# Folding-arm hexacopter delivery drone

## Who needs it
Civil-protection services and power-grid operators. They take medical kits, tools and spare parts to places that vehicles cannot reach. They buy by public tender, so each figure below becomes an acceptance test.

## What it must do
- Carry 16 kg, strapped to a flat surface of at least 450 × 300 mm that the batteries may share.
- Hover for 7 minutes at full load with 20 % charge left.
- Land under control after one motor has failed.
- Be folded or opened by one person in 2 minutes, without tools or loose parts.
- Show the pilot the way ahead, and the landing place through an aimable camera.
- Feed three payload devices at battery voltage, 3 A each.
- Fly home or land by itself when the radio link fails or the battery runs low.

## Limits
- Folded: 1,200 × 1,100 mm, 800 mm high, for the vehicle rack.
- Open, with turning rotors: 2.7 m across, for the landing pad.
- Mass without batteries: 18 kg, a two-person lift.
- Touchdown at full load: 2 g.
- Work in rain and dust, in air up to 45 °C.

## Must fit
- The buyers' packs: two 12-cell lithium packs (48 V class), 8 Ah each, 4.5 kg together, with XT90 plugs.

## Business
- 1,000 aircraft a year.
- Price to the buyer: €9,000 without batteries.
- The maker is a mid-sized equipment firm with machining, assembly and electronics test in house. Regular suppliers cover sheet metal, welding, castings, plastics, rubber, composites, extrusions, springs and circuit boards.

**Design reasoning**

## What 16 kg asks of six rotors

I estimate 13.7 kg for the aircraft. With 4.5 kg of packs and 16 kg of load that makes 34 kg; I size for 36 kg.

- Hover: 36 × 9.81 / 6 = 59 N a rotor.
- Full thrust: 106 N a rotor by estimate, 636 N in all, 1.8 times the weight.
- One motor lost: its opposite must idle too. Four rotors give 424 N against 353 N.
- Touchdown at 2 g: 36 × 9.81 × 2 / 4 = 177 N a leg.

## Rotor size and folding belong together

| Choice | Taken | Rejected, and why |
|---|---|---|
| Folding | Arms hang down from level pins | Flat folding about upright pins: thrust would pry at each pin with 39 N m, and any wear would show as play at the rotor |
| Rotor | 762 mm on an 814 mm radius | 865 mm would just fill 2.7 m, but the longer arm would hang only about 16 mm off the ground |
| Arm lock | Captive threaded sleeve | Side latch: 0.2 mm of play over 60 mm becomes 1.2 mm at the motor |
| Plates and tray | Carbon fibre laminate | Phenolic laminate suits the €9,000 price better, but has only a seventh of the stiffness |
| Tubes | Phenolic laminate | Carbon laminate is much stiffer, but works against the price, and in the arms it would do harm, as shown below |

The rotors leave 52 mm between tips and sweep 2,390 mm. The fold pins lie 544 mm above the ground, so the hanging pods clear it by about 120 mm. That height also leaves room for the tray and, under it, the camera.

## Holding an arm at its root

Each arm starts as an eight-sided aluminium stub, clamped into two V saddles 76 mm apart. At the outer saddle full thrust gives 106 × 0.603 = 64 N m. The outer clamp therefore holds 64 / 0.076 + 106 = 950 N. Its two M3 screws at 0.5 N m give about 1,660 N, so it stays shut. More torque would only bend the clamp and the stub.

The saddles belong to a cast socket between two plates, 54 mm apart. The plates take the moment as a push and a pull of about 1.2 kN in their own planes.

## The fold: closed by thrust, braked by friction

The pin lies 31 mm under the tube's axis. A raised link nests in a hood that is open beneath, so thrust (106 × 0.368 = 39 N m at the pin) presses it home. Hood and link each carry part of a 55 × 8 mm thread. The sleeve screws over both, and its cone wedges them together.

A dropped arm holds about 4.9 J. Disc springs press two fibre washers with about 600 N, for 2.6 N m of friction. Over 106° that absorbs 2.6 × 1.85 = 4.8 J. At 2.2 N m, the least allowed, it is 4.1 J, and the fold's stop must take the rest; drop tests have to show that it does. Moulding tolerances are as large as the springs' travel, so a shim is picked for each hinge. Lifting an arm takes about 20 N at the motor.

## Driving and cooling the rotors

Each rotor is driven directly, without a reducer.

| Axis | Needs | Has |
|---|---|---|
| Rotor, hover, 2,750 rpm | 2.1 N m | 3.4 N m rated |
| Rotor, full thrust, 3,730 rpm | 3.9 N m | 3.9 N m, no reserve |
| Camera tilt, 0.15 kg, 10 mm off balance | 0.015 N m | 0.08 N m |

The camera's roll and pan motors give 0.12 and 0.15 N m; their loads are nearly balanced. Two 6902 bearings carry each rotor, and a circlip passes its thrust to the lower one. The rotor cap is closed against rain. Its underside is a fan that draws air in beneath the motor and up through the windings; I expect a rise of some 30 K in hover.

The blades fold on 10 mm posts that are one piece with the hub. A blade pulls with about 1.3 kN. At 3.9 mm above the post's foot that bends it with 5.1 N m, or 55 MPa.

## Standing and carrying

Four legs of 20 × 17 mm tube splay by 19° and end in two skids. The tray is clamped to the legs, so on the ground payload and packs bypass the body; in flight they hang from it by the legs. Together they weigh 201 N; the tray is designed for 220 N at rest. At touchdown a leg bends at the tray clamp with 177 × 0.118 = 21 N m, or 56 MPa.

## Making a thousand

Six nearly identical arms turn 1,000 aircraft into 6,000 of most arm pieces, which pays for dies and moulds.

| Pieces | Material | Process and what it asks |
|---|---|---|
| Plates, tray | Carbon fibre laminate | Routed, 2 and 2.5 mm; flat outlines, tray countersunk |
| Bay cover | Phenolic laminate | Routed, 2 mm; flat outline |
| Arm tubes, legs, skids | Phenolic laminate | Sawn tube, drilled in jigs |
| Stubs | Aluminium 6063-T6 | Extruded, sawn, drilled |
| Root sockets and clamps, pods, leg sockets, tray clamps | Aluminium A380 | Die-cast with draft; threads tapped afterwards |
| Hinges, links, sleeves, tees | PA6-GF30 | Moulded; hinge and link seats machined, sleeve thread turned |
| Blades | PA6-CF30 | Moulded |
| Canopy, lower shell | ASA | Moulded, about 2 mm walls |
| Bay wall; lamp lens | ABS V0; PC | Moulded |
| Gland, collars, skid plugs | EPDM | Pressed |
| Skid foam | Foam | Moulded |
| Motor bases, rotor caps, masts, mast plates | Aluminium 6061-T6 | Turned; bases and caps also milled |
| Hubs, hub covers, mast clamps | Aluminium 6061-T6 | Milled |
| Motor shafts | Stainless 303 | Turned, ground |
| Circuit boards | FR4 | Reflowed |

Bought: stators, magnet rings, bearings, speed controllers, flight controller, radio, radar, satellite antennas, gimbal camera, pilot camera, springs, plugs, straps and screws.

## Leads through a folding joint

Two XT90 plugs feed a distribution board in the centre bay. Each speed controller is set to 38 A, so six draw at most 228 A, or about 238 A with payload and avionics; the plugs take 240 A for seconds, but only if the packs share it evenly. That must be measured, and the 38 A lowered if they don't. Two power leads and a signal lead run through each stub in a slit conduit, then across the hinge into the tube. The conduit keeps them off metal edges and lets their slack slide back into the bay. Each payload outlet has its own 5 A fuse.

## Assembly and service

1. Screw sockets and board to the bottom plate, tape the controller to the board and set the bay wall in place. Then fit the lower shell, whose screws also hold the wall.
2. Add legs, tray, skids and the gear under the tray.
3. Build each arm complete and measure its hinge friction.
4. Lay the arms into their sockets, add masts and antennas, plug in the arms and fit the top plate.
5. Tighten the root clamps through holes in that plate, then fit bay cover and canopy.

To change an arm, take off canopy, bay cover and top plate, pull its plugs and open two clamps.

## Check against the brief

- **16 kg payload:** to be tested; the thrust is an estimate. The tray has slots for load straps, which are not included and have to be added.
- **Load surface:** missed. The tray measures 506 × 364 mm, of which 506 × 323 mm lies between the leg clamps; cut corners would leave a rectangle of only 405 × 300 mm. Its hanger screws have sunk heads. Headroom is 149 mm, less beside the leg sockets. But the leads for packs, payload, camera and radar come down in the middle, where a load of 450 × 300 mm must lie. Their way to the tray's edge has to be worked out, clear of the load, the legs and each other.
- **Hover:** to be tested; 16 Ah × 0.8 / 90 A = 8.5 minutes, or 7.8 with the payload outlets' 9 A.
- **One motor lost:** to be tested.
- **Folding or opening in 2 minutes:** both to be tested, with the six blade straps tied or rolled up; no tools or loose parts are needed.
- **Views ahead and below:** met by the pilot camera and a gimbal that tilts from −90 to +25°.
- **Payload supply:** met, three outlets at 3 A.
- **Return or landing by itself:** to be tested.
- **Folded size:** met, 1,076 × 941 × 714 mm.
- **Span:** met, 2,390 mm.
- **Mass:** 13.7 kg estimated, to be weighed; cautious casting walls may add 2 kg.
- **2 g touchdown:** to be tested; the tray then bears 2 × 201 = 402 N, well above its 220 N at rest. As a beam 506 mm wide and 2.5 mm thick, over the 339 mm between its screws, it is bent to 32 MPa, more at the clamps. At 50 GPa it sags by about 6 mm, its free ends more; phenolic laminate would sag by 44 mm.
- **Rain, dust, 45 °C:** to be tested.
- **Buyers' packs:** met for the connection, with two XT90 plugs; their fit under the four straps is to be tested. No pack size is given, so the buyers must be asked for it first.
- **Price:** not costed; before release all pieces and the assembly must be priced against the €9,000. Repeated arm pieces and hand folding serve it; carbon works against it.

The main weakness is stiffness. At 7 GPa, 106 N bends an arm tube by about 3.4 mm. With 1.2 kg at its end it swings at about 25 Hz, below the rotors' 46 Hz in hover, so every start passes through resonance. I expect phenolic plates, phenolic tubes and glass-filled blades to prove too limp for flight. The plates are therefore carbon laminate, about seven times as stiff, and the blades carbon-filled nylon, about twice as stiff; the price aim suffers, and ground tests must show whether the blades are stiff enough. The tubes stay phenolic, for carbon arm tubes would do harm: the aluminium stub (46,000 mm⁴, 69 GPa) bends by about 2 mm more, so the arm would swing at 25 × √(3.4 / 2.5) = 29 Hz, close to the rotors' 46 × √(18 / 36) = 33 Hz in hover without load. With phenolic tubes it swings at 25 × √(3.4 / 5.4) = 20 Hz; the hinge lowers both. The flight controller must filter out that swing and keep the rotors above it in flight; neither setting is in the model yet. The swing's true frequency must be measured for that, so ground tests still come first.

Two risks to people need more than the frame. Held only by friction, folded blades could swing down when the aircraft is carried. A captive strap on each pod's neck therefore ties them to the arm: 160 mm round the neck, 326 mm round neck and blades and 60 mm of overlap ask for 550 mm. For flight it is rolled up on the neck, as the model shows it, more than 20 mm below the turning blades; it is red, so that a tied rotor is seen before the start. The motors would otherwise stop only on disarming or when the battery plugs are pulled. A guarded switch on the pilot's transmitter therefore makes the flight controller stop all six at once in any mode, and each speed controller is set to stop by itself when its signal fails; pressed in flight, the switch drops the aircraft. Swing filter and motor stop are tried on the ground: no flight and no release without them.

Open points, not in the model that follows yet:

- All leads beside the load: no release without that.
- Straps for the load.
- The flight controller's swing filter and lowest rotor speed, to be set from the measured swing.

design.py (build123d, millimetres) builds the pieces and their assembly, and ends with product, the parts list, where each made piece names the folder of its shop programs. Its other words: bodies: what moves as one, the first standing still; joins: how the copies of a body hold; joints: a tree, each at 0 in the pose drawn; stops: copies that meet at the end of a range; cables: drawn only; order: each copy with the way it comes from, and how far; show: about six seconds of the product at work; carries: the load of its use; yearly: how many are made in a year; spec: the ratings, loads, sizes and flows of such a product; drives: what moves each axis; tools: tool points with their payload; balances: it walks, flies, swims or balances. Part 1 of 3:

FILE: design.py
"""Folding-arm hexacopter of the 16 L class, standing folded on its skids. The nose points to -x."""
import functools
import math

from build123d import *


# Layout
ARMS = (30, 90, 150, 210, 270, 330)     # bearing of each arm
HANG = (104, 95, 97, 99, 103, 105)      # how far each arm hangs from level
FOLD_STOP = 106
ARM_Z = 575                             # height of the arm axes and of the shells' seam
MOTOR_R, PIN_R, PIN_DROP = 814, 446, 31
MOTOR_X = MOTOR_R - PIN_R
DRAFT, DIE_DRAFT = 1, 2                 # mouldings, die castings

# Screws: clearance hole, pitch
CLEAR = {3: 3.4, 4: 4.5, 5: 5.5}
PITCH = {3: 0.5, 4: 0.7, 5: 0.8, 6: 1.0}
TAPPING_PILOT, TUBE_HOLE = 2.3, 3.1
INSERT_HOLE, INSERT_L = 4, 4            # M3 heat-set insert, drawn at its hole's size: its 4.6 knurl melts into the wall
BLIND_TAP, BLIND_DRILL = 10.5, (3.3, 13)  # blind M4 threads in castings: depth; tap drill and its depth
CORED_LEAD = (2.9, 2.5, 7)              # cast under each of them: mouth, end, depth

# Shells; heights from the seam
SHELL_WALL, SHELL_CORNER = 2.3, 5
FACE_R, FACE_HALF = 230, 44             # the flat round each arm
NOSE, WAIST = (241, 36), (78, 178)
SKIRT_Z, BELLY_Z, BELLY_INSET = -37, -59, 17
LIP_H, LIP_OUT, LIP_GAP = 8, 1, 0.2     # lip of the lower shell inside the canopy
CANOPY_KEY, CANOPY_KEY_Y = 5, 20        # rib at the nose that lets the canopy on one way round only
PORT_D = 60
VENTS, VENT_PITCH, VENT_W, VENT_R, VENT_L = 5, 10, 6, 219.5, 9
LEG_WINDOW, LEG_WINDOW_Y = (50, 72), 149
SIDE_SCREW_Z, SIDE_PAD = 4, (9, 4.6)
TOWER_R, TOWER_D = 114, 13              # posts under the bottom plate, one between each two arms
EYE, EYE_Y, EYE_Z = (16, 13), 16, 32    # windows of the pilot camera and its lamp
CAMERA_L = 14
# Roof sections: x, crest height, then (y, z) of the spine's edge and foot and of the shoulder's edge and foot, and the eaves' height
ROOF_FRONT = [(-250, 57, (62, 48), (76, 42), (138, 22), (156, 16), 10),
              (-215, 72, (64, 63), (78, 56), (139, 38), (157, 32), 26),
              (-170, 91, (66, 83), (80, 74), (140, 55), (158, 48), 41),
              (-120, 105, (66, 97), (80, 88), (140, 69), (158, 58), 51),
              (-70, 115, (66, 106), (80, 97), (140, 78), (158, 63), 56),
              (-15, 120, (66, 111), (80, 102), (140, 82), (158, 65), 57)]
ROOF_REAR = [(10, 120, (98, 104), (112, 93), (140, 82), (158, 65), 57),
             (65, 116, (94, 101), (108, 91), (140, 78), (158, 63), 56),
             (125, 103, (84, 89), (98, 80), (140, 66), (158, 56), 50),
             (185, 79, (70, 67), (84, 59), (140, 48), (158, 43), 37),
             (250, 46, (60, 39), (74, 33), (138, 23), (156, 18), 13)]
EAVES_Y, ROOF_WALL = 240, 2.1

# Centre frame
TOP_T, BOTTOM_T = 2, 2.5
DECK = 27                               # the plates' inner faces lie this far from the arm axes
LOBE_R, LOBE_HALF, PLATE_CORNER = 219, 46, 6
PLATE_NOTCH, PLATE_WAIST = (194, 39), (74, 169)
SADDLE_R, POST_Y, POST_D = (135, 211), 39, 8  # inner and outer saddle of a root socket, with a post at each end
SADDLE_T, SADDLE_WEB, SADDLE_TOP, SADDLE_FOOT, SEAT_RELIEF = 6, 2.6, 7, 12, 0.3
SOLE_T, SOLE_Y = 12, 14                 # a saddle is widened where it is shallow, under the stub
WEB_T, WEB_END, WEB_WAIST = 2, 22, 8    # webs from post to post: thickness, half height at the ends and in the middle
CLAMP_Y, KEY_HOLE = 25, 4.5             # the clamps' M3 screws, close beside the stub, and the holes over them through which a key tightens them
CLAMP_FROM, CLAMP_EAR, CLAMP_CROWN, CLAMP_T = 8, 18, 26, 12
CLAMP_BOSS_D, CLAMP_DRILL = 6.5, (2.5, 13)  # ears and bosses of those screws; their tap drill and its depth
PEG_D, PEG_H, PEG_HOLE = 4, 2, 4.1      # pegs that locate the socket on the bottom plate, and the stub in the socket
SPARE_HOLES = [(122, 0), (165, -12), (165, 12)]  # fixing holes for accessories, between each two arms
BAY, BAY_WALL = [(105, 28), (77, 77), (28, 105)], 2.1
BAY_DOOR, BAY_DOOR_TOP = 26, 20
COVER_SCREWS = [(x, y) for x in (-95, 95) for y in (-22, 22)]
COVER_SLOTS = [(x, y) for x in (-42, 42) for y in (-36, -22, 22, 36)]
COVER_SLOT, COVER_INSET, COVER_NOTCH = (28, 6), 2.5, (12, 20)
BOSS_D, BOSS_H = 7, 10
LIGHT_HOLE, LIGHT_HOLE_R = (58, 46), 173  # lightening slots under the stubs
FLOOR_WINDOW, FLOOR_WINDOW_X = (62, 44), (-160, -66, 66, 160)  # and along the middle of the bottom plate
LEAD_SLOT, LEAD_Y = (76, 16), -40       # way out for the battery leads
LEAD_X, LEAD_D, SIGNAL_HOLE, GLAND_SLIT = (-31, -17, 17, 31), 6.5, 14, 1.5

# Distribution board and avionics
BOARD, BOARD_T, BOARD_LIFT = [(80, 27), (42, 71)], 2, 6
BOARD_SCREWS = [(x, y) for x in (-33, 33) for y in (-61, 61)]
OUTLET_R, OUTLET_PITCH, OUTLET_HOLE, LEAD_HOLE = 60, 7.2, 4.5, 4.4
TWELVE_VOLTS, XH_H = (-28, 24), 6       # the converter's socket
PAYLOAD_SOCKETS, POWER_SOCKET, XT30_H = [(70, y) for y in (-15, -5, 5)], (70, 15), 11  # XT30 sockets at battery voltage, each behind its own fuse
XT60, XT90 = (15.5, 8.1, 8), (21, 10.5, 30)
CONTROLLER, POWER_UNIT, POWER_UNIT_X = (40, 54, 15), (24, 36, 13), 40
JACK, JACK_Z = (5.5, 3.5, 3), 10        # the controller's keyed sockets

# Stub: an eight-sided profile
STUB, STUB_FLAT = (21, 23), (8, 10)     # half width and height; half the top flat and the side flat
STUB_WALL, STUB_CORNER, CLINCH_HOLE = 1.3, 3, 5.4   # wall and clinch nuts
STUB_FROM, STUB_TO, STUB_PLAY = 126, PIN_R - 14, 0.1
GROMMET_R, GROMMET_D = 276, 8           # where an antenna's lead enters a side stub; its plug passes the hole
CONDUIT_D, CONDUIT_BORE, CONDUIT_ROOT, CONDUIT_FROM, CONDUIT_TO = 18.4, 14.2, 17.4, 118, PIN_R - 5  # sheath of the arm's leads
COLLAR_D, COLLAR_T, COLLAR_NECK = 74, 7, 4
SQUEEZE = 0.4                           # by which rubber and foam grip, all round

# Hinge; x from the pin, z from the tube's axis
SOCKET_FROM, SOCKET_WALL = -77, 3.2
SEAT_STOCK, SEAT_CORNER = 0.55, 6.5     # the stub's seat is milled parallel between moulded corner grooves
HINGE_SCREWS = (-64, -23)
BLOCK_FROM, BLOCK_TO, BLOCK_HALF, BLOCK_TOP = 6, 25, 29, 27.5
HOOD_R, HOOD_CONE, HOOD_TO, HOOD_TIP_R, HOOD_EDGE = 25.9, 58, 77, 24.8, -10
LUG_R, LUG_IN, LUG_OUT, PIN_HOLE, PIN_SEAT, LUG_LEAD = 9.5, 24.65, 28.2, 6.1, 13, 0.8
LUG_POCKET, LUG_POCKET_AT, LUG_RIB = (17, 15, 2.4), (-6, -9.5), 1.6
CONDUIT_WEB = 2.5                       # wall in the hinge that holds the conduit's mouth
THREAD_R, THREAD_ROOT, THREAD_PITCH, THREAD_FLANK = 27.5, 26, 8, 30     # lock thread, 55 x 8
THREAD_FROM, THREAD_TO, THREAD_START, THREAD_GAP = 29, 52, 55, 2.6      # the groove's start, with its bearing; its width at the root
LINK_FROM, LINK_TO, LINK_HEAD_R, LINK_R, LINK_TIP_R = -9, 86, 22.2, 23.5, 22.7
CHEEK_R, CHEEK_IN, CHEEK_OUT, CHEEK_FROM, CHEEK_TO = 8, 19.4, 23, -5, 16
STOP_FOOT, STOP_T, GUSSET_Y = -43.5, 2.5, 13
STRUT_X, STRUT_T = 4.6, 2               # walls from cheek to cheek on each side of the pin
WASHER_D, WASHER_T, PIN_L = 14, 1.6, 60
PIN_SHIM = 0.5                          # picked for each hinge, 0.3 to 1.3, to give 2.6 N m (2.2 at least) with the pack 2.95 high or more
DISC_PACK = PIN_L - 2 * LUG_OUT - PIN_SHIM  # four disc springs in series under the pin's head, 4 high when free: 600 N
TUBE_D, TUBE_WALL, TUBE_FROM, TUBE_TO = 40, 1.5, 24, MOTOR_X - 48
LINK_SEAT, LINK_BORE = 40.2, 35
TUBE_PIN, TUBE_PIN_X = (4, 45), 48      # spring pin through link and tube, which clocks the motor and backs the bond
SLEEVE_L, SLEEVE_D, SLEEVE_GRIP, SLEEVE_END_D, SLEEVE_RIBS = 66, 64, 44, 52, 24
SLEEVE_LOCKED, TAKE_UP = 30, 4          # place of the sleeve's mouth when it is screwed home; travel left for tolerance and wear
NUT_FROM, NUT_TO, NUT_R, NUT_CREST, NUT_GAP = 4.5, 16.5, 27.75, 26.4, 4  # the sleeve's thread

# Motor pod; x from the motor's axis, z from the tube's axis
POD_R, POD_WALL, POD_TOP, POD_FLOOR = 46, 1.6, 18, -22
NECK_R, NECK_FROM, NECK_TO, NECK_GAP = 22.6, -102, -45, 0.4
POD_BLEND = [(-62, 17), (-32, 33)]
GATE_LAND = 20                          # flat on the rim where the casting's gate is cut
EAR_H, EAR_R = 7, 4.5
NECK_SCREWS = [(x, y) for x in (-96, -85) for y in (-25, 25)]  # tightened to 0.5 N m
NECK_FLANGE, NECK_RIBS, NECK_RIB_H = (26.5, 2.5), range(-77, -60, 4), 11  # half width and height of the flange; the ribs on it
KEY_X, KEY_Z = -90, -25.5               # screw that keeps the pod upright on its tube
END_SCREWS = [(41, -27), (41, 27)]
FIN_Z, FIN_T, FIN_PITCH, FINS = -30, 1.5, 8, 7
LENS, LENS_X, LENS_WALL = (12, 34, 17), 44, 1.5
DRIVER, DRIVER_X = (60, 46, 14), -4     # speed controller
PHASE_HOLE, PHASE_X = 10, -32
LAMP_BOARD = (29, 12, 1.6)
BLADE_STRAP, BLADE_STRAP_X = (16, 5), -71.5  # width, and thickness when rolled up on the neck between ears and pod

# Motor
MOTOR_D, MOTOR_H = 88, 36
BASE_D, INTAKE, BASE_TOP, SHOULDER_D, SHOULDER_Z, HUB_D, HUB_Z = 84, 2.5, 5, 48, 8, 34, 28  # the flange stands off the deck by the air's intake
MOTOR_PCD, WINDOW_R, WINDOW_W, WINDOW_ARC = 40, 32.5, 13, 52
BEARING = (15, 28, 7)                   # 6902: bore, outside, width
BEARING_Z, BEARING_LIP, INNER_RING_D = (0, 21), 25, 19
STATOR_D, STATOR_H, COIL_END, SLOTS, POLES = 81, 20, 2, 36, 42
RING_FROM, RING_TO, RING_BORE, AIR_GAP = 6, 31.5, 85.4, 0.4
CAP_UNDER, CAP_HOLLOW = 29, (21, 40)    # the cap's underside, and the radii of its hollow over the coils
FAN_SLOTS, FAN_W, FAN_FROM, FAN_TOP = 14, 25.4 * 3 / 8, 26.5, 34.5  # channels between the vanes of the cap's fan
SHAFT_BORE, SHAFT_HEAD, SHAFT_END = 11, 2, -3
CLIP_D, CLIP_T, CLIP_W = 14.3, 1, 1.1   # DIN 471, 15 x 1
PRESS, BOND_PLAY = 0.03, 0.04           # on the diameter: shaft in cap; stator and magnet ring
OUTER_PRESS, JOURNAL_PLAY = 0.02, 0.01  # the bearings' outer rings are pressed in (N7); the shaft slides through their inner rings (g5)

# Propeller
PROP_R, BLADE_PIVOT, BLADE_FOLD = 381, 31, 94
HUB_W, HUB_T, HUB_BLOCK, HUB_CORNER, HUB_SCREW, HUB_COVER_T = 24, 6, 18.4, 1, 15, 4
ROOT_R, ROOT_T, ROOT_TO, ROOT_HOLE, SHIM_T, ROOT_PLAY = 11.5, 5.8, 17, 10.2, 1, 0.2
PIVOT_D, PIVOT_LEAD = 10, 0.5           # the hub's posts, on which the blades turn
O_RING, O_GROOVE = (14, 2.5), (25.4 / 8, 1.8)  # the ring that presses on each root: bore, cord; its groove: width, depth
O_RING_R = sum(O_RING) / 2
HUB_H = HUB_T + ROOT_T + 2 * SHIM_T + ROOT_PLAY
# Blade sections: distance from the pivot, leading edge, trailing edge, thickness, pitch angle
BLADE = [(22, 12, -13, 5.6, 3), (34, 16, -20, 5.2, 13), (50, 21, -29, 4.8, 20), (72, 24, -34, 4.5, 21), (105, 24, -33, 4.3, 18),
         (150, 21, -29, 3.9, 15), (205, 18, -23, 3.3, 12), (258, 15, -17, 2.7, 11), (305, 12, -12, 2.2, 10), (335, 10, -9, 1.9, 9),
         (345, 7, -7, 1.7, 9), (PROP_R - BLADE_PIVOT, 2, -4, 1.4, 9)]
BLADE_ROOT = [(ROOT_TO - 8, 8, -8, ROOT_T - 1.5, 0), (ROOT_TO - 1, 10.5, -10.5, ROOT_T - 0.5, 0)]
BLADE_EDGE = 0.8                        # thickness of the trailing edge
CAMBER = 0.035                          # of the chord

# Landing gear
SKID_Y, SKID_Z, SKID_HALF, LEG_X, SPLAY = 319, 23, 302, 78, 19
LEG_D, LEG_WALL = 20, 1.5
FOAM_FROM, FOAM_TO, FOAM_EDGE = 97, 306, 5
BARREL_D, PINCH_Y, PINCH_D, PINCH_HALF, SLIT = 25, 13.5, 10, 10, 1.2
SOCKET_L, SOCKET_PINCH, SOCKET_FLOOR, SOCKET_SLIT = 78, (-49, -70), 8, 36
SAW_D, SAW_Y = 50, 33                   # the round on which a slit runs out
FLANGE, FLANGE_T = (44, 36), 6
FLANGE_SCREWS = [(x, y) for x in (-17, 17) for y in (-12, 12)]
GRIP_L, GRIP_PINCH = 54, (16, 40)
LEG_PIN, SOCKET_PIN, GRIP_PIN = (3, 24), -30, 28  # spring pins that set height and angle of socket and tray clamp on the leg
TAB, TAB_T = (30, 38), 6
TAB_SCREWS = [(-9, -31), (9, -31)]
TEE_D, TEE_HALF, TEE_H, TEE_GAP, TEE_BEAD = 26, 18, 52, 0.3, (3, 0.8)
TEE_EARS, TEE_EAR_R, TEE_EAR_H, TEE_BOLTS, TEE_SEAT = [(-17, 46), (17, 46)], 5, 4.5, (0, 21), 12.4
LEG_FROM = LEG_D / 2
LEG_TOP_Z = ARM_Z - DECK - BOTTOM_T
LEG_RUN = (LEG_TOP_Z - SKID_Z) / math.cos(math.radians(SPLAY))
LEG_TO = LEG_RUN - SOCKET_FLOOR

# Tray and what hangs under it
TRAY_Z, TRAY_T, TRAY, TRAY_CORNER = 367, 2.5, [(253, 182)], 10
TRAY_SINK, HANGER_DROP = 7, 0.14        # countersinks of the hanger screws, and how far their heads lie under the tray's top
STRAP_X, STRAP_Y, STRAP_W, STRAP_T, STRAP_RISE = (-174, -140, 140, 174), 112, 20, 1.5, 9
TRAY_SLOTS, TRAY_SLOT = [(x, 70) for x in (-60, -30, 0, 30, 60)] + [(x, -100) for x in (-30, 0, 30)], (50, 6)  # none lies near a clamp's tab
TRAY_HOLES, TRAY_HOLE = [(x, y) for x in (-235, 235) for y in (-90, 90)], 4
TRAY_LEAD, TRAY_LEAD_D = (-45, 0), 16   # cable way to the gimbal and the radar
PAN_X, BALL_X, BALL_Z, BALL_R = -174, -192, 234, 42
GIMBAL_TOP, GIMBAL_PLATE, GIMBAL_X = 334, (104, 80, 3), -162
ISOLATORS = [(GIMBAL_X + x, y) for x in (-44, 44) for y in (-32, 32)]
PAN_D, PAN_SPLIT, PAN_END = 38, 304, 282
ROLL_D, ROLL_BACK, ROLL_SPLIT, ROLL_FRONT = 40, -85, -100, -114
RADAR, RADAR_STEM, RADAR_AT = (42, 42, 32), (38, 16, 42), (8, 0)

# Antenna masts
MAST_R, MAST_D, MAST_L, MAST_STUD = 315, 25.4 * 3 / 8, 87, 8.5
STRAP_HALF, STRAP_BOLT, STRAP_WALL, STRAP_EAR, CLAMP_GAP, MAST_CLAMP_T, MAST_FOOT = 33, 28.5, 3, 6, 0.4, 12, 32
DISH_D, DISH_T, DISH_H, DISH_SEAT, DISH_SOCKET, DISH_SINK = 54, 2.5, 9, 9.6, 4, 9.2
PUCK_D, PUCK_H = 72, 15

UP, DOWN = (Align.CENTER, Align.CENTER, Align.MIN), (Align.CENTER, Align.CENTER, Align.MAX)


def sin(angle):
    return math.sin(math.radians(angle))


def cos(angle):
    return math.cos(math.radians(angle))


def tan(angle):
    return math.tan(math.radians(angle))


def polar(bearing, r, across=0):
    """The plan point at r along a bearing and across it."""
    return r * cos(bearing) - across * sin(bearing), r * sin(bearing) + across * cos(bearing)


def fourfold(quarter):
    """The closed outline that has these corners in its first quarter."""
    half = [*quarter, *((-x, y) for x, y in reversed(quarter))]
    return [*half, *((-x, -y) for x, y in half)]


def inset(corners, by):
    """The corners of an anticlockwise outline with each side moved inward."""
    moved = []
    for before, here, after in zip(corners[-1:] + corners, corners, corners[1:] + corners[:1]):
        a, b = (Vector(here) - Vector(before)).normalized(), (Vector(after) - Vector(here)).normalized()
        shift = Vector(-a.Y - b.Y, a.X + b.X) * by / (1 + a.dot(b))
        moved.append((here[0] + shift.X, here[1] + shift.Y))
    return moved


def rounded(corners, radius, plane=Plane.XY):
    """A polygon with round corners."""
    with BuildSketch(plane) as outline:
        Polygon(*corners, align=None)
        fillet(outline.vertices(), radius)
    return outline.sketch


def tapered(corners, radius, levels):
    """A solid through the outline at each of the levels (height, inset)."""
    with BuildPart() as solid:
        loft([rounded(inset(corners, by), radius, Plane.XY.offset(z)) for z, by in levels], ruled=True)
    return solid.part


def turned(profile, axis=Axis.Z):
    """A solid of revolution: (radius, z) about Z, or (x, radius) about X."""
    with BuildPart() as solid:
        with BuildSketch(Plane.XZ):
            Polygon(*profile, align=None)
        revolve(axis=axis)
    return solid.part


def drafted(outline, up, down, draft=DRAFT):
    """A plan outline drawn up and down from z = 0, narrowing both ways."""
    with BuildPart() as solid:
        extrude(outline, amount=up, dir=(0, 0, 1), taper=draft)
        extrude(outline, amount=down, dir=(0, 0, -1), taper=draft)
    return solid.part


def strip(x0, x1, half):
    with BuildSketch() as plan:
        with Locations((x0, 0)):
            Rectangle(x1 - x0, 2 * half, align=(Align.MIN, Align.CENTER))
    return plan.sketch


def stub_corners(grow=0.0):
    return inset(fourfold([(STUB[0], STUB_FLAT[1]), (STUB_FLAT[0], STUB[1])]), -grow)


def stub_section(grow=0.0, plane=Plane.XY):
    """The stub's outline, grown all round."""
    return rounded(stub_corners(grow), STUB_CORNER + grow, plane)


# ---------------------------------------------------------------- Centre body

HULL = fourfold([NOSE, polar(ARMS[0], FACE_R, -FACE_HALF), polar(ARMS[0], FACE_R, FACE_HALF), WAIST, (FACE_HALF, FACE_R)])
PLATE = fourfold([PLATE_NOTCH, polar(ARMS[0], LOBE_R, -LOBE_HALF), polar(ARMS[0], LOBE_R, LOBE_HALF), PLATE_WAIST, (LOBE_HALF, LOBE_R)])
POSTS = [(r, side * POST_Y) for r in SADDLE_R for side in (-1, 1)]
CLAMP_SCREWS = [(r, side * CLAMP_Y) for r in SADDLE_R for side in (-1, 1)]
PLATE_SCREWS = [polar(a, *post) for a in ARMS for post in POSTS]
TOWERS = [polar(a - ARMS[0], TOWER_R) for a in ARMS]
LEG_TOP_Y = SKID_Y - LEG_RUN * sin(SPLAY)
SOCKET_SCREWS = [(sx * LEG_X + x, sy * LEG_TOP_Y + y) for sy in (-1, 1) for sx in (-1, 1) for x, y in FLANGE_SCREWS]


def side_screws():
    """A plane, facing out, in the middle of the nose, the tail and each long side."""
    sides = [(Vector(HULL[k]), Vector(HULL[(k + 1) % len(HULL)])) for k in (2, 6, 9, 12, 16, 19)]
    return [Plane((a + b) / 2 + Vector(0, 0, SIDE_SCREW_Z), x_dir=b - a, z_dir=(b - a).cross(Vector(0, 0, 1))) for a, b in sides]


def roof_section(row, drop):
    x, crest, spine, spine_foot, shoulder, shoulder_foot, eaves = row
    left = [(-y, z - drop) for y, z in (spine, spine_foot, shoulder, shoulder_foot, (EAVES_Y, eaves))] + [(-EAVES_Y, -10)]
    right = [(-y, z) for y, z in left]
    with BuildSketch(Plane.YZ.offset(x)) as section:
        with BuildLine():
            ThreePointArc(left[0], (0, crest - drop), right[0])
            Polyline(*right, *reversed(left))
        make_face()
    return section.sketch


@functools.cache
def dome(wall=0.0):
    """All that lies under the canopy's outside, or so far inside it."""
    drop = wall * ROOF_WALL / SHELL_WALL
    with BuildPart() as solid:
        for rows in (ROOF_FRONT, [ROOF_FRONT[-1], ROOF_REAR[0]], ROOF_REAR):
            loft([roof_section(row, drop) for row in rows])
        add(tapered(HULL, SHELL_CORNER, [(0, wall), (130, wall + 130 * tan(DRAFT))]), mode=Mode.INTERSECT)
    return solid.part


def ports(d=PORT_D, length=30):
    """The six openings for the arms."""
    with BuildPart() as cutters:
        with PolarLocations(FACE_R - 15, len(ARMS), ARMS[0]):
            Cylinder(d / 2, length, rotation=(0, 90, 0), align=UP)
    return cutters.part


def eyes(depth=10, inside=5):
    """The two windows in the nose."""
    with BuildPart() as cutters:
        with BuildSketch(Plane.YZ.offset(EYE_Z * tan(DRAFT) + inside - NOSE[0])):
            with Locations((-EYE_Y, EYE_Z), (EYE_Y, EYE_Z)):
                RectangleRounded(*EYE, 2)
        extrude(amount=-depth, taper=-DRAFT)
    return cutters.part


def canopy_key(grow=0.0):
    """The room of the canopy's key, or of its notch in the lower shell's lip."""
    with BuildPart() as key:
        with BuildSketch():
            with Locations((-NOSE[0], CANOPY_KEY_Y)):
                Rectangle(10, CANOPY_KEY + 2 * grow)
        extrude(amount=LIP_H + 1, taper=-3)
    return key.part


@functools.cache
def canopy_moulding():
    with BuildPart() as canopy:
        add(dome())
        add(dome(SHELL_WALL), mode=Mode.SUBTRACT)
        with BuildPart(mode=Mode.SUBTRACT):  # rebate for the lip
            rebate = LIP_H + 0.3
            add(tapered(HULL, SHELL_CORNER, [(0, LIP_OUT), (rebate, LIP_OUT + rebate * tan(DRAFT))]))
            add(canopy_key(), mode=Mode.SUBTRACT)
        add(ports(), mode=Mode.SUBTRACT)
        add(eyes(), mode=Mode.SUBTRACT)
        with Locations((0, 0, ROOF_REAR[0][1] - 1)):  # pip where the sprue is cut
            Cone(3, 2.5, 1.35, align=UP)
    return canopy.part


def make_canopy():
    with BuildPart() as canopy:
        add(canopy_moulding())
        with Locations(*side_screws()):
            Cylinder(CLEAR[3] / 2, 10, mode=Mode.SUBTRACT)
    return canopy.part


def belly(wall=0.0):
    """All that lies within the lower shell's outside, or so far inside it."""
    knee, foot = SKIRT_Z + wall / 3, BELLY_Z + wall * ROOF_WALL / SHELL_WALL
    return tapered(HULL, SHELL_CORNER, [(foot, BELLY_INSET + wall / 2), (knee, wall - knee * tan(DRAFT)), (0, wall)])


def towers(wall=0.0):
    """The hollow posts that reach up to the bottom plate, or what lies so far inside them."""
    height = -DECK - BOTTOM_T - wall - BELLY_Z
    with BuildPart() as posts:
        with Locations(*[(x, y, BELLY_Z) for x, y in TOWERS]):
            Cone(TOWER_D / 2 - wall + height * tan(3), TOWER_D / 2 - wall, height, align=UP)
    return posts.part


def leg_windows(grow=0.0):
    with BuildPart() as cutters:
        with BuildSketch(Plane.XY.offset(BELLY_Z - 1)):
            with GridLocations(2 * LEG_X, 2 * LEG_WINDOW_Y, 2, 2):
                RectangleRounded(LEG_WINDOW[0] + 2 * grow, LEG_WINDOW[1] + 2 * grow, 4)
        extrude(amount=SKIRT_Z - BELLY_Z + grow, taper=DRAFT)
    return cutters.part


@functools.cache
def lower_shell_moulding():
    with BuildPart() as shell:
        add(belly())
        add(tapered(HULL, SHELL_CORNER, [(0, LIP_OUT + LIP_GAP), (LIP_H, LIP_OUT + LIP_GAP + LIP_H * tan(DRAFT))]))
        add(belly(SHELL_WALL), mode=Mode.SUBTRACT)
        add(tapered(HULL, SHELL_CORNER, [(0, SHELL_WALL), (LIP_H, SHELL_WALL - LIP_H * tan(0.6))]), mode=Mode.SUBTRACT)
        for side in side_screws():  # pads for the inserts that take the canopy's screws
            foot = Plane(side.origin, x_dir=side.x_dir, z_dir=(0, 0, 1))
            with BuildPart(mode=Mode.PRIVATE) as pad:
                for z, wider in ((SKIRT_Z - 8, 0.55), (LIP_H, 0)):
                    with BuildSketch(foot.offset(z - SIDE_SCREW_Z)):
                        with Locations((0, 1.8)):
                            Rectangle(SIDE_PAD[0] + 2 * wider, SIDE_PAD[1] - 1.3 + wider, align=(Align.CENTER, Align.MIN))
                loft()
                add(tapered(HULL, SHELL_CORNER, [(BELLY_Z, BELLY_INSET + 1), (SKIRT_Z, 1.5), (LIP_H + 1, 1.5)]), mode=Mode.INTERSECT)
            add(pad.part)
        add(canopy_key(0.5), mode=Mode.SUBTRACT)
        add(towers())
        add(towers(2), mode=Mode.SUBTRACT)
        add(ports(), mode=Mode.SUBTRACT)
        add(leg_windows(), mode=Mode.SUBTRACT)
        with BuildSketch(Plane.XY.offset(BELLY_Z)):
            with PolarLocations(VENT_R, len(ARMS), ARMS[0]):
                with GridLocations(0, VENT_PITCH, 1, VENTS):
                    Rectangle(VENT_L, VENT_W)
            with Locations((0, LEAD_Y)):
                SlotOverall(*LEAD_SLOT)
        extrude(amount=SKIRT_Z - BELLY_Z, mode=Mode.SUBTRACT)
        with Locations(*[(x, y, -DECK) for x, y in TOWERS]):
            Cylinder(CLEAR[3] / 2, 8, align=DOWN, mode=Mode.SUBTRACT)
    return shell.part


def make_lower_shell():
    with BuildPart() as shell:
        add(lower_shell_moulding())
        with Locations(*side_screws()):
            Cylinder(INSERT_HOLE / 2, 16, mode=Mode.SUBTRACT)
    return shell.part


def make_top_plate():
    with BuildPart() as plate:
        with BuildSketch():
            add(rounded(PLATE, PLATE_CORNER))
            add(rounded(inset(fourfold(BAY), COVER_INSET - 0.5), PLATE_CORNER), mode=Mode.SUBTRACT)
            with Locations(*PLATE_SCREWS):
                Circle(CLEAR[4] / 2, mode=Mode.SUBTRACT)
            with PolarLocations(0, len(ARMS), ARMS[0]), Locations(*CLAMP_SCREWS):
                Circle(KEY_HOLE / 2, mode=Mode.SUBTRACT)
            with PolarLocations(0, len(ARMS)), Locations(*SPARE_HOLES):
                Circle(CLEAR[3] / 2, mode=Mode.SUBTRACT)
        extrude(amount=TOP_T)
    return plate.part


def make_bottom_plate():
    with BuildPart() as plate:
        with BuildSketch():
            add(rounded(PLATE, PLATE_CORNER))
            with PolarLocations(LIGHT_HOLE_R, len(ARMS), ARMS[0]):
                SlotOverall(*LIGHT_HOLE, mode=Mode.SUBTRACT)
            with Locations(*[(x, 0) for x in FLOOR_WINDOW_X]):
                SlotOverall(*FLOOR_WINDOW, rotation=90, mode=Mode.SUBTRACT)
            with Locations(*[polar(a, r) for a in ARMS for r in SADDLE_R]):
                Circle(PEG_HOLE / 2, mode=Mode.SUBTRACT)
            with Locations((0, LEAD_Y)):
                SlotOverall(*LEAD_SLOT, mode=Mode.SUBTRACT)
            with Locations(*PLATE_SCREWS, *SOCKET_SCREWS):
                Circle(CLEAR[4] / 2, mode=Mode.SUBTRACT)
            with Locations(*TOWERS, *BOARD_SCREWS):
                Circle(CLEAR[3] / 2, mode=Mode.SUBTRACT)
        extrude(amount=BOTTOM_T)
    return plate.part


def make_bay_cover():
    with BuildPart() as cover:
        with BuildSketch():
            add(rounded(inset(fourfold(BAY), COVER_INSET), PLATE_CORNER))
            with Locations(*COVER_SLOTS):
                SlotOverall(*COVER_SLOT, mode=Mode.SUBTRACT)
            with PolarLocations(BAY[0][0] - COVER_INSET, 2):  # notches for a finger, and for leads
                RectangleRounded(2 * COVER_NOTCH[0], COVER_NOTCH[1], PLATE_CORNER, mode=Mode.SUBTRACT)
            with Locations(*COVER_SCREWS):
                Circle(CLEAR[3] / 2, mode=Mode.SUBTRACT)
        extrude(amount=TOP_T)
    return cover.part


def bay_room(wall):
    """The bay's outside, or so far inside it; z from the bottom plate."""
    lean = 2 * DECK * tan(DRAFT)
    return tapered(fourfold(BAY), PLATE_CORNER, [(0, wall - lean - 1), (2 * DECK, wall - 1)])


def bay_doors(grow=0.0):
    """The openings in the bay's wall for the arms' leads."""
    with BuildPart() as cutters:
        with BuildSketch():
            with PolarLocations(BAY[0][0] - 4, len(ARMS), ARMS[0]):
                Rectangle(36, BAY_DOOR + 2 * grow)
        extrude(amount=DECK + BAY_DOOR_TOP + grow, taper=3)
    return cutters.part


def make_bay_wall():
    with BuildPart() as wall:
        add(bay_room(0))
        with PolarLocations(TOWER_R, len(TOWERS)):  # feet
            add(tapered(fourfold([(BOSS_D / 2 - 0.2, BOSS_D / 2 - 0.2)]), 1.5, [(0, 0), (BOSS_H, BOSS_H * tan(DRAFT))]))
        with BuildSketch():
            with PolarLocations(TOWER_R, len(TOWERS)):
                Rectangle(10, 2.4, align=(Align.MAX, Align.CENTER))
        extrude(amount=BOSS_H - 1, taper=DRAFT)
        add(bay_room(BAY_WALL), mode=Mode.SUBTRACT)
        with BuildSketch(Plane.XY.offset(2 * DECK)):  # ledges for the cover
            with Locations(*[(x + math.copysign(5, x), y) for x, y in COVER_SCREWS]):
                Rectangle(10, BOSS_D - 1)
        extrude(amount=-2.5)
        with Locations(*[(x, y, 2 * DECK) for x, y in COVER_SCREWS]):
            Cone(BOSS_D / 2 - 0.2, BOSS_D / 2, BOSS_H, align=DOWN)
            Cone(TAPPING_PILOT / 2 + 0.05, TAPPING_PILOT / 2 - 0.06, BOSS_H, align=DOWN, mode=Mode.SUBTRACT)
        with Locations(*TOWERS):
            Cone(TAPPING_PILOT / 2 - 0.06, TAPPING_PILOT / 2 + 0.05, BOSS_H, align=UP, mode=Mode.SUBTRACT)
        add(bay_doors(), mode=Mode.SUBTRACT)
    return wall.part


def root_seat(way):
    """The V in which a saddle (-1) or a clamp (1) bears on two slopes of the stub, clear of its flats."""
    side, knee = STUB[0] + SEAT_RELIEF, STUB_FLAT[1] - SEAT_RELIEF
    half = [(STUB_FLAT[0] - SEAT_RELIEF, STUB[1] + SEAT_RELIEF), (side, knee), (side + DECK * tan(DIE_DRAFT), knee - DECK)]
    with BuildPart() as room:
        with BuildSketch(Plane.YZ):
            Polygon(*[(y, way * z) for y, z in half], *[(-y, way * z) for y, z in reversed(half)], align=None)
        extrude(amount=PIN_R, both=True)
    return room.part


def post_threads():
    """A place, facing out, at the mouth of the thread in each end of a root socket's posts."""
    return [Pos(x, y, z) * Rot(turn, 0, 0) for z, turn in ((DECK, 0), (-DECK, 180)) for x, y in POSTS]


def blind_threads():
    """The threads of a root socket, in its posts and under its clamps: their mouths, their size, and the tap drill with its depth."""
    return [(post_threads(), 4, BLIND_DRILL), ([Pos(x, y, SADDLE_TOP) for x, y in CLAMP_SCREWS], 3, CLAMP_DRILL)]


@functools.cache
def root_socket_casting():
    """A frame between the plates: the stub is clamped into its two saddles, and its webs pass the arm's moment to the plates' screws."""
    r, middle = POST_D / 2, sum(SADDLE_R) / 2
    with BuildPart() as socket:
        with BuildPart(mode=Mode.PRIVATE) as saddle:
            add(drafted(strip(-SADDLE_T / 2, SADDLE_T / 2, CLAMP_Y), SADDLE_TOP, DECK))
            add(drafted(strip(-SOLE_T / 2, SOLE_T / 2, SOLE_Y), SADDLE_TOP, DECK))
            with BuildSketch(Plane.YZ):
                Polygon((-SADDLE_FOOT, -DECK), (SADDLE_FOOT, -DECK), (SADDLE_FOOT + 2 * DECK, DECK), (-SADDLE_FOOT - 2 * DECK, DECK), align=None)
            extrude(amount=SOLE_T, both=True, mode=Mode.INTERSECT)
            add(drafted(strip(-SADDLE_WEB / 2, SADDLE_WEB / 2, POST_Y), SADDLE_TOP, DECK))
        with BuildPart(mode=Mode.PRIVATE) as web:
            add(drafted(strip(*SADDLE_R, WEB_T / 2), WEB_END + 1, WEB_END + 1))
            with BuildSketch(Plane.XZ):
                with Locations((middle, 0)):
                    Polygon(*fourfold([(SADDLE_R[1] - middle, WEB_END), (10, WEB_WAIST)]), align=None)
            extrude(amount=WEB_T, both=True, mode=Mode.INTERSECT)
        with Locations(*[(x, 0) for x in SADDLE_R]):
            add(saddle.part)
        with Locations((0, -POST_Y), (0, POST_Y)):
            add(web.part)
        with Locations(*POSTS), Locations(Rot(0, 0, 0), Rot(180, 0, 0)):
            Cone(r + DECK * tan(DRAFT), r, DECK, align=UP)
        with Locations(*CLAMP_SCREWS):
            boss = CLAMP_BOSS_D / 2 + SADDLE_TOP * tan(DIE_DRAFT)
            add(turned([(0, SADDLE_TOP), (CLAMP_BOSS_D / 2, SADDLE_TOP), (boss, 0), (boss - BLIND_TAP * tan(DIE_DRAFT), -BLIND_TAP), (0, -BLIND_TAP)]))
        with Locations((SADDLE_R[1], POST_Y + r - 1)):  # land for the gate
            add(drafted(strip(-SADDLE_T / 2, SADDLE_T / 2, 1.6), 1.5, 1.5))
        add(root_seat(-1), mode=Mode.SUBTRACT)
        with Locations(Pos(SADDLE_R[0], 0, -STUB[1] - SEAT_RELIEF), *[Pos(x, 0, -DECK) * Rot(180, 0, 0) for x in SADDLE_R]):
            Cone(PEG_D / 2, PEG_D / 2 - 0.1, PEG_H, align=UP)
        with Locations(*post_threads()):
            Cone(CORED_LEAD[1] / 2, CORED_LEAD[0] / 2, CORED_LEAD[2], align=DOWN, mode=Mode.SUBTRACT)
    return socket.part


def make_root_socket():
    with BuildPart() as socket:
        add(root_socket_casting())
        for mouths, size, (drill, deep) in blind_threads():
            with Locations(*mouths):
                add(turned([(0, 0), (size / 2, 0), (size / 2, -BLIND_TAP), (drill / 2, -BLIND_TAP), (drill / 2, 0.3 * drill - deep), (0, -deep)]), mode=Mode.SUBTRACT)
    return socket.part


def make_root_clamp():
    """Bears on the stub's upper slopes and stands clear of its saddle, so that its two screws, tightened to 0.5 N m, squeeze the stub"""
    r, high = CLAMP_BOSS_D / 2, CLAMP_EAR - CLAMP_FROM
    half = [(CLAMP_Y, CLAMP_FROM), (CLAMP_Y, CLAMP_EAR), (CLAMP_Y - r, CLAMP_EAR), (CLAMP_Y - r - 1, CLAMP_EAR + 3), (STUB_FLAT[0] + 2, CLAMP_CROWN)]
    with BuildPart() as clamp:
        with BuildSketch(Plane.YZ):
            Polygon(*half, *((-y, z) for y, z in reversed(half)), align=None)
        extrude(amount=CLAMP_T, both=True)
        with BuildSketch(Plane.XY.offset(CLAMP_FROM)):
            Rectangle(CLAMP_T, 2 * POST_Y)
        extrude(amount=DECK, taper=DRAFT, mode=Mode.INTERSECT)
        with Locations((0, -CLAMP_Y, CLAMP_FROM), (0, CLAMP_Y, CLAMP_FROM)):
            Cone(r + high * tan(DIE_DRAFT), r, high, align=UP)
            Cone(CLEAR[3] / 2 + high * tan(DIE_DRAFT), CLEAR[3] / 2, high, align=UP, mode=Mode.SUBTRACT)
        with BuildSketch(Plane.XY.offset(CLAMP_FROM)):  # land for the gate
            with Locations((0, CLAMP_Y + r)):
                Rectangle(r, 1)
        extrude(amount=1.5, taper=DRAFT)
        add(root_seat(1), mode=Mode.SUBTRACT)
    return clamp.part


def stub_screws():
    """A plane, facing out, at each screw of the hinge: two on each side and on top of the stub, and one beneath; x from the pin."""
    places = [(x, y, z) for y, z in ((-1, 0), (0, 1), (1, 0)) for x in HINGE_SCREWS] + [(HINGE_SCREWS[1], 0, -1)]
    return [Plane((x, y * STUB[0], z * STUB[1]), x_dir=(1, 0, 0), z_dir=(0, y, z)) for x, y, z in places]


def make_stub():
    with BuildPart() as stub:
        with BuildSketch(Plane.YZ.offset(STUB_FROM - PIN_R)):
            add(stub_section())
            add(stub_section(-STUB_WALL), mode=Mode.SUBTRACT)
        extrude(amount=STUB_TO - STUB_FROM)
        with Locations(*stub_screws()):
            Cylinder(CLINCH_HOLE / 2, 4 * STUB_WALL, mode=Mode.SUBTRACT)
        with Locations((SADDLE_R[0] - PIN_R, 0, -STUB[1])):
            Cylinder(PEG_HOLE / 2, 4 * STUB_WALL, mode=Mode.SUBTRACT)
    return stub.part


def make_side_stub():
    with BuildPart() as stub:
        add(make_stub())
        with Locations((GROMMET_R - PIN_R, 0, STUB[1])):
            Cylinder(GROMMET_D / 2, 4 * STUB_WALL, mode=Mode.SUBTRACT)
    return stub.part


def make_root_collar():
    rim, neck = COLLAR_D / 2, PORT_D / 2 + SQUEEZE
    with BuildPart() as collar:
        add(turned([(-COLLAR_NECK, 0), (-COLLAR_NECK, neck - 1), (1 - COLLAR_NECK, neck), (0, neck), (0, rim), (3, rim), (COLLAR_T, rim - 7), (COLLAR_T, 0)], Axis.X))
        fillet(collar.edges().filter_by(GeomType.CIRCLE).group_by(Axis.X)[-2], 3)
        extrude(stub_section(-SQUEEZE, Plane.YZ), amount=10, both=True, mode=Mode.SUBTRACT)
    return collar.part


def make_lead_gland():
    """Grips the leads where they leave the lower shell, and takes their pull on its flange inside; z from the shell's underside"""
    with BuildPart() as gland:
        for z, high, more in ((-0.5, ROOF_WALL + 0.5, 2 * SQUEEZE), (ROOF_WALL, 2.5, 6)):
            with BuildSketch(Plane.XY.offset(z)):
                SlotOverall(LEAD_SLOT[0] + more, LEAD_SLOT[1] + more)
                Circle(SIGNAL_HOLE / 2 - 1, mode=Mode.SUBTRACT)
                with Locations(*[(x, 0) for x in LEAD_X]):
                    Circle(LEAD_D / 2 - SQUEEZE, mode=Mode.SUBTRACT)
                with Locations(*[(x, 0) for x in (0, *LEAD_X)]):  # slit to each hole, so that it goes on and off leads that have their plugs
                    Rectangle(GLAND_SLIT, LEAD_SLOT[1], align=(Align.CENTER, Align.MIN), mode=Mode.SUBTRACT)
            extrude(amount=high)
    return gland.part


def make_distribution_board():
    with BuildPart() as board:
        with BuildSketch():
            Polygon(*fourfold(BOARD), align=None)
            with Locations(*BOARD_SCREWS):
                Circle(3.2 / 2, mode=Mode.SUBTRACT)
            with Locations((0, LEAD_Y)):
                Circle(SIGNAL_HOLE / 2, mode=Mode.SUBTRACT)
            with Locations(*[(x, LEAD_Y) for x in LEAD_X]):
                Circle(LEAD_HOLE / 2, mode=Mode.SUBTRACT)
            with PolarLocations(OUTLET_R, len(ARMS), ARMS[0]), GridLocations(0, OUTLET_PITCH, 1, 2):
                Circle(OUTLET_HOLE / 2, mode=Mode.SUBTRACT)
        extrude(amount=BOARD_T)
    return board.part


# ---------------------------------------------------------------- Folding arm

def helix_groove(root, mouth, gap, turns):
    """The turns of a thread's groove along z from 0; it is gap wide at the radius root and opens toward the radius mouth."""
    wide = gap / 2 + abs(mouth - root) * tan(THREAD_FLANK)
    with BuildPart() as turn:
        with BuildLine():
            path = Helix(THREAD_PITCH, THREAD_PITCH, THREAD_R)
        with BuildSketch(Plane.XZ):
            Polygon((mouth, -wide), (mouth, wide), (root, gap / 2), (root, -gap / 2), align=None)
        sweep(path=path, is_frenet=True)
    return [Pos(0, 0, k * THREAD_PITCH) * turn.part for k in range(turns)]


@functools.cache
def lock_cone():
    """What the sleeve grips: the thread, of which the hood carries the upper part and the link the lower, and the cone beyond it."""
    with BuildPart() as cone:
        add(turned([(BLOCK_TO - 1, 0), (BLOCK_TO - 1, THREAD_R), (THREAD_TO, THREAD_R), (THREAD_TO + 2, HOOD_R), (HOOD_CONE, HOOD_R),
                    (HOOD_TO - 1, HOOD_TIP_R), (HOOD_TO + 1, HOOD_TIP_R - 1.6), (HOOD_TO + 1, 0)], Axis.X))
        for groove in helix_groove(THREAD_ROOT, THREAD_R + 0.5, THREAD_GAP, 4):
            add(Pos(THREAD_FROM) * Rot(0, 90, 0) * Rot(0, 0, THREAD_START) * groove, mode=Mode.SUBTRACT)
        add(drafted(strip(0, HOOD_TO, 30), 30, 30), mode=Mode.INTERSECT)
    return cone.part


BUTT = Plane((LINK_FROM, 0, 0), z_dir=(1, 0, -tan(DRAFT)))  # where link and hinge meet when the arm is level


def link_room():
    """The hinge's hollow for the link: round above, open below."""
    sections = []
    for x, r in ((LINK_FROM - 1, LINK_R + 0.1), (BLOCK_TO, LINK_R + 0.1), (HOOD_TO + 1, LINK_TIP_R + 0.05)):
        with BuildSketch(Plane.YZ.offset(x)) as section:
            with BuildLine():
                ThreePointArc((-r, 0), (0, r), (r, 0))
                Polyline((r, 0), (r + 45 * tan(1.2), -45), (-r - 45 * tan(1.2), -45), (-r, 0))
            make_face()
        sections.append(section.sketch)
    with BuildPart() as room:
        loft(sections, ruled=True)
        split(bisect_by=BUTT)
    return room.part


def hinge_socket(grow=0.0):
    """The hinge's hollow for the stub as moulded, with a lead-in at its mouth and a groove along each corner."""
    floor = STUB_TO - PIN_R
    lean = (floor - SOCKET_FROM) * tan(0.55)
    with BuildPart() as room:
        loft([stub_section(grow + more, Plane.YZ.offset(x)) for x, more in ((floor, -SEAT_STOCK), (SOCKET_FROM + 1.2, lean - SEAT_STOCK), (SOCKET_FROM, 0.8))], ruled=True)
        with Locations(Plane.YZ.offset(floor)), Locations(*stub_corners(-STUB_CORNER)):
            Cone(STUB_CORNER + grow + 0.35 + lean, STUB_CORNER + grow + 0.35, floor - SOCKET_FROM, align=DOWN)
    return room.part


def stub_seat(plane=Plane.XY):
    return rounded(stub_corners(STUB_PLAY), SEAT_CORNER, plane)


def stop_face(z):
    """Where the face that the link's cheeks meet at full fold lies, at height z."""
    return -(CHEEK_R + (-PIN_DROP - z) * -cos(FOLD_STOP)) / sin(FOLD_STOP)


def block_cores():
    """Pockets that core the block's corners down to the round wall."""
    with BuildPart() as cores:
        with BuildSketch(Plane.XY.offset(BLOCK_TOP + 0.5)):
            with Locations(*[((BLOCK_FROM + BLOCK_TO) / 2, side * 19.5) for side in (-1, 1)]):
                RectangleRounded(BLOCK_TO - BLOCK_FROM - 5, 15, 1.5)
        extrude(amount=-20, taper=DRAFT)
        Cylinder(LINK_R + 2.5, 2 * BLOCK_TO, rotation=(0, 90, 0), mode=Mode.SUBTRACT)
    return cores.part


def lug_cores(length=2):
    """The pin's hole through each lug, the seat for its head and nut, and a cross-ribbed pocket in the lug's root."""
    with BuildPart() as cores:
        with Locations(*[Plane((0, side * LUG_OUT, -PIN_DROP), z_dir=(0, side, 0)) for side in (-1, 1)]):
            Cylinder(PIN_SEAT / 2, length, align=UP)
            Cylinder(PIN_HOLE / 2, LUG_OUT - LUG_IN + 0.5, align=DOWN)
        for side in (-1, 1):
            with BuildSketch(Plane((LUG_POCKET_AT[0], side * (BLOCK_HALF - LUG_POCKET[2]), LUG_POCKET_AT[1]), x_dir=(1, 0, 0), z_dir=(0, side, 0))):
                RectangleRounded(*LUG_POCKET[:2], 2)
                for angle in (-45, 45):
                    Rectangle(2 * LUG_POCKET[0], LUG_RIB, rotation=angle, mode=Mode.SUBTRACT)
            extrude(amount=length + 1)
    return cores.part


@functools.cache
def hinge_moulding():
    face, back = stop_face(STOP_FOOT), stop_face(STOP_FOOT) - STOP_T
    with BuildPart() as hinge:
        extrude(stub_section(SOCKET_WALL + 0.2, Plane.YZ.offset(SOCKET_FROM)), amount=BLOCK_FROM + 1 - SOCKET_FROM)
        add(drafted(strip(SOCKET_FROM - 2, BLOCK_TO, STUB[0] + SOCKET_WALL + 0.15), 40, 40), mode=Mode.INTERSECT)
        add(drafted(strip(BLOCK_FROM, BLOCK_TO, BLOCK_HALF), BLOCK_TOP, 23))
        add(lock_cone())
        with BuildPart(mode=Mode.PRIVATE) as lugs:
            with BuildSketch(Plane.XZ):
                with Locations((0, -PIN_DROP)):
                    Circle(LUG_R)
                Polygon((-19, 0), (back, -12), (back + 1, STOP_FOOT), (face, STOP_FOOT), *((LUG_R * cos(a), -PIN_DROP - LUG_R * sin(a)) for a in (77, 18)), (19, 0), align=None)
            extrude(amount=BLOCK_HALF, both=True)
            add(drafted(strip(-25, 25, BLOCK_HALF), 1, 45), mode=Mode.INTERSECT)
        add(lugs.part)
        with BuildPart(mode=Mode.PRIVATE) as stop:  # the wall that ends the fold, tied by the lugs and two gussets
            with BuildSketch(Plane.XZ):
                Polygon((stop_face(-14), -14), (face, STOP_FOOT), (back, STOP_FOOT), (back - 0.5, 0), (stop_face(-14), 0), align=None)
            extrude(amount=BLOCK_HALF, both=True)
            add(drafted(strip(-25, 25, BLOCK_HALF), 1, 45), mode=Mode.INTERSECT)
            for y in (-GUSSET_Y, GUSSET_Y):
                for z, long, thick in ((-10, 22, 2.7), (STOP_FOOT, 6, 2)):
                    with BuildSketch(Plane.XY.offset(z)):
                        with Locations((-12.5, y)):
                            Rectangle(long, thick, align=(Align.MAX, Align.CENTER))
                loft(ruled=True)
        add(stop.part)
        with BuildPart(mode=Mode.SUBTRACT):  # room for the cheeks
            with BuildSketch(Plane.XZ):
                Polygon((stop_face(-19), -19), (stop_face(-45), -45), (CHEEK_TO - 1, -45), (CHEEK_TO - 1, -19), align=None)
            extrude(amount=BLOCK_HALF, both=True)
            with BuildSketch(Plane.YZ):  # the lugs' lower edges lead the washers in
                edge = -PIN_DROP - WASHER_D / 2
                half = [(LUG_IN - PIN_DROP * tan(0.6), 0), (LUG_IN + WASHER_D / 2 * tan(0.6), edge), (LUG_IN + LUG_LEAD, edge - 2.5), (LUG_IN + LUG_LEAD + 0.1, -46)]
                Polygon(*half, *((-y, z) for y, z in reversed(half)), align=None)
            extrude(amount=BLOCK_TO, both=True, mode=Mode.INTERSECT)
        add(link_room(), mode=Mode.SUBTRACT)
        add(hinge_socket(), mode=Mode.SUBTRACT)
        floor, web, neck = STUB_TO - PIN_R - 1, LINK_FROM - CONDUIT_WEB, CONDUIT_ROOT / 2
        add(turned([(floor, 0), (floor, LINK_BORE / 2 + 0.3), (web, LINK_BORE / 2), (web, neck + 0.6), (web + 0.6, neck), (LINK_FROM + 1, neck), (LINK_FROM + 1, 0)], Axis.X), mode=Mode.SUBTRACT)
        with Locations((BLOCK_TO - 0.15, 0, HOOD_EDGE)):
            Box(HOOD_TO, 2 * BLOCK_HALF + 2, 30, align=(Align.MIN, Align.CENTER, Align.MAX), mode=Mode.SUBTRACT)
        add(block_cores(), mode=Mode.SUBTRACT)
        add(lug_cores(), mode=Mode.SUBTRACT)
    return hinge.part


def make_hinge():
    with BuildPart() as hinge:
        add(hinge_moulding())
        extrude(stub_seat(Plane.YZ.offset(SOCKET_FROM)), amount=STUB_TO - PIN_R - SOCKET_FROM, mode=Mode.SUBTRACT)
        with Locations(*stub_screws()):
            Cylinder(CLEAR[4] / 2, 12, mode=Mode.SUBTRACT)
    return hinge.part

@functools.cache
def link_moulding():
    with BuildPart() as link:
        add(lock_cone())
        add(drafted(strip(BLOCK_TO + 1, HOOD_TO + 2, 17.5), 1, 30), mode=Mode.INTERSECT)
        split(bisect_by=Plane.XY.offset(HOOD_EDGE - 1), keep=Keep.BOTTOM)
        with BuildSketch(Plane.XY.offset(-30)):  # the thread stands on four ribs
            with GridLocations(0, 10.6, 1, 3):
                Rectangle(2 * LINK_TO, 7.4)
        extrude(amount=20, taper=DRAFT, mode=Mode.SUBTRACT)
        add(turned([(LINK_FROM - 1, 0), (LINK_FROM - 1, LINK_HEAD_R), (0, LINK_R), (BLOCK_TO, LINK_R), (HOOD_TO + 1, LINK_TIP_R), (LINK_TO, LINK_TIP_R - 0.4), (LINK_TO, 0)], Axis.X))
        split(bisect_by=BUTT)
        with BuildPart(mode=Mode.PRIVATE) as cheeks:
            with BuildSketch(Plane.XZ):
                with Locations((0, -PIN_DROP)):
                    Circle(CHEEK_R)
                Polygon((0, 0), (CHEEK_FROM, 0), (CHEEK_FROM, -PIN_DROP), (0, -PIN_DROP - CHEEK_R), (CHEEK_TO, -PIN_DROP - CHEEK_R), (BLOCK_TO, -2), align=None)
            extrude(amount=BLOCK_HALF, both=True)
            add(drafted(strip(-12, 30, CHEEK_OUT + PIN_DROP * tan(0.6)), 1, 45, 0.6), mode=Mode.INTERSECT)
            add(drafted(strip(-12, 30, CHEEK_IN - PIN_DROP * tan(0.6)), 1, 45, -0.6), mode=Mode.SUBTRACT)
        add(cheeks.part)
        with BuildPart(mode=Mode.PRIVATE) as struts:  # they bear the squeeze of the pin's springs
            for x in (-STRUT_X, STRUT_X):
                add(drafted(strip(x - STRUT_T / 2 - 0.3, x + STRUT_T / 2 + 0.3, CHEEK_IN + 1), 1, PIN_DROP + CHEEK_R / 2, 0.55))
        add(struts.part)
        add(link_core(), mode=Mode.SUBTRACT)
    return link.part


def link_core(more=0.0):
    """The link's bore as moulded; the tube's seat is bored to size."""
    seat = LINK_SEAT / 2 - 0.15 + more
    return turned([(LINK_FROM - 1, 0), (LINK_FROM - 1, LINK_BORE / 2 + 2.5 + more), (TUBE_FROM - 4, LINK_BORE / 2 + 2 + more), (TUBE_FROM - 3, LINK_BORE / 2 + more), (TUBE_FROM, LINK_BORE / 2 + more),
                   (TUBE_FROM, seat - (LINK_TO - TUBE_FROM) * tan(0.6)), (LINK_TO - 1.2, seat), (LINK_TO, seat + 0.75), (LINK_TO, 0)], Axis.X)


def make_link():
    with BuildPart() as link:
        add(link_moulding())
        with Locations((TUBE_FROM, 0, 0)):
            Cylinder(LINK_SEAT / 2, LINK_TO, rotation=(0, 90, 0), align=UP, mode=Mode.SUBTRACT)
        with Locations((0, 0, -PIN_DROP)):
            Cylinder(PIN_HOLE / 2, 80, rotation=(90, 0, 0), mode=Mode.SUBTRACT)
        with Locations((TUBE_PIN_X, 0, 0)):
            Cylinder(TUBE_PIN[0] / 2, 80, rotation=(90, 0, 0), mode=Mode.SUBTRACT)
    return link.part


NUT_RELIEF = HOOD_CONE - SLEEVE_LOCKED + 0.5


def sleeve_room(more=0.0):
    """The sleeve's inside along z as moulded: the land for the thread, the cone that wedges hood and link, and the guide on the tube."""
    cone, tip, end = HOOD_CONE - SLEEVE_LOCKED, HOOD_TO - 1 - SLEEVE_LOCKED + TAKE_UP, LINK_TO - SLEEVE_LOCKED + TAKE_UP
    narrow = HOOD_TIP_R + 0.02 - TAKE_UP * (HOOD_R - HOOD_TIP_R) / (HOOD_TO - 1 - HOOD_CONE)
    profile = [(NUT_R + 0.6, 0), (NUT_R + 0.1, NUT_FROM - 1), (NUT_CREST, NUT_FROM), (NUT_CREST - 0.15, NUT_TO), (HOOD_R + 0.02, cone), (narrow, tip),
               (narrow - 0.4, tip + 2.5), (LINK_TIP_R + 0.2, end), (TUBE_D / 2 + 0.4, end + 2.5), (TUBE_D / 2 + 0.3, SLEEVE_L)]
    return turned([(0, 0), *((r + more, z) for r, z in profile), (0, SLEEVE_L)])


@functools.cache
def lock_sleeve_moulding():
    r = SLEEVE_D / 2
    with BuildPart() as sleeve:
        add(turned([(0, 0), (r, 0), (r - 0.1, 4), (r - 1.3, 5), (r - 2.2, SLEEVE_GRIP), (r - 3.3, 53), (SLEEVE_END_D / 2, 61), (SLEEVE_END_D / 2 - 1.5, SLEEVE_L), (0, SLEEVE_L)]))
        with BuildPart(mode=Mode.PRIVATE) as rib:
            for z, out, wide in ((3, r - 0.2, 4.4), (SLEEVE_GRIP - 1, r - 0.9, 2.8)):
                with BuildSketch(Plane.XY.offset(z)):
                    Polygon((out - 2, -wide / 2 - 0.6), (out, -wide / 2 + 0.5), (out, wide / 2 - 0.5), (out - 2, wide / 2 + 0.6), align=None)
            loft(ruled=True)
        with PolarLocations(0, SLEEVE_RIBS):
            add(rib.part)
        add(sleeve_room(), mode=Mode.SUBTRACT)
    return sleeve.part


def make_lock_sleeve():
    with BuildPart() as sleeve:
        add(lock_sleeve_moulding())
        add(turned([(0, NUT_TO), (NUT_R + 0.1, NUT_TO), (NUT_R + 0.1, NUT_RELIEF), (0, NUT_RELIEF)]), mode=Mode.SUBTRACT)
        for groove in helix_groove(NUT_R, NUT_CREST - 0.4, NUT_GAP, 3):
            add(Pos(0, 0, -THREAD_PITCH / 2) * groove, mode=Mode.SUBTRACT)
    return sleeve.part


def tube(d, wall, start, end):
    """A length of tube along z."""
    with BuildPart() as length:
        with BuildSketch(Plane.XY.offset(start)):
            Circle(d / 2)
            Circle(d / 2 - wall, mode=Mode.SUBTRACT)
        extrude(amount=end - start)
    return length.part


def make_arm_tube():
    with BuildPart() as arm:
        add(tube(TUBE_D, TUBE_WALL, TUBE_FROM, TUBE_TO))
        with Locations((0, 0, MOTOR_X + KEY_X)):
            Cylinder(TUBE_HOLE / 2, TUBE_D, rotation=(0, 90, 0), align=UP, mode=Mode.SUBTRACT)
        with Locations((0, 0, TUBE_PIN_X)):
            Cylinder(TUBE_PIN[0] / 2, 2 * TUBE_D, rotation=(90, 0, 0), mode=Mode.SUBTRACT)
    return arm.part


# ---------------------------------------------------------------- Motor pod

def pod_plan(wall=0.0):
    (x0, y0), (x1, y1) = POD_BLEND
    with BuildSketch() as plan:
        Circle(POD_R - wall)
        Polygon((x0 + wall, wall - y0), (x1, wall * 1.2 - y1), (x1, y1 - wall * 1.2), (x0 + wall, y0 - wall), align=None)
    return plan.sketch
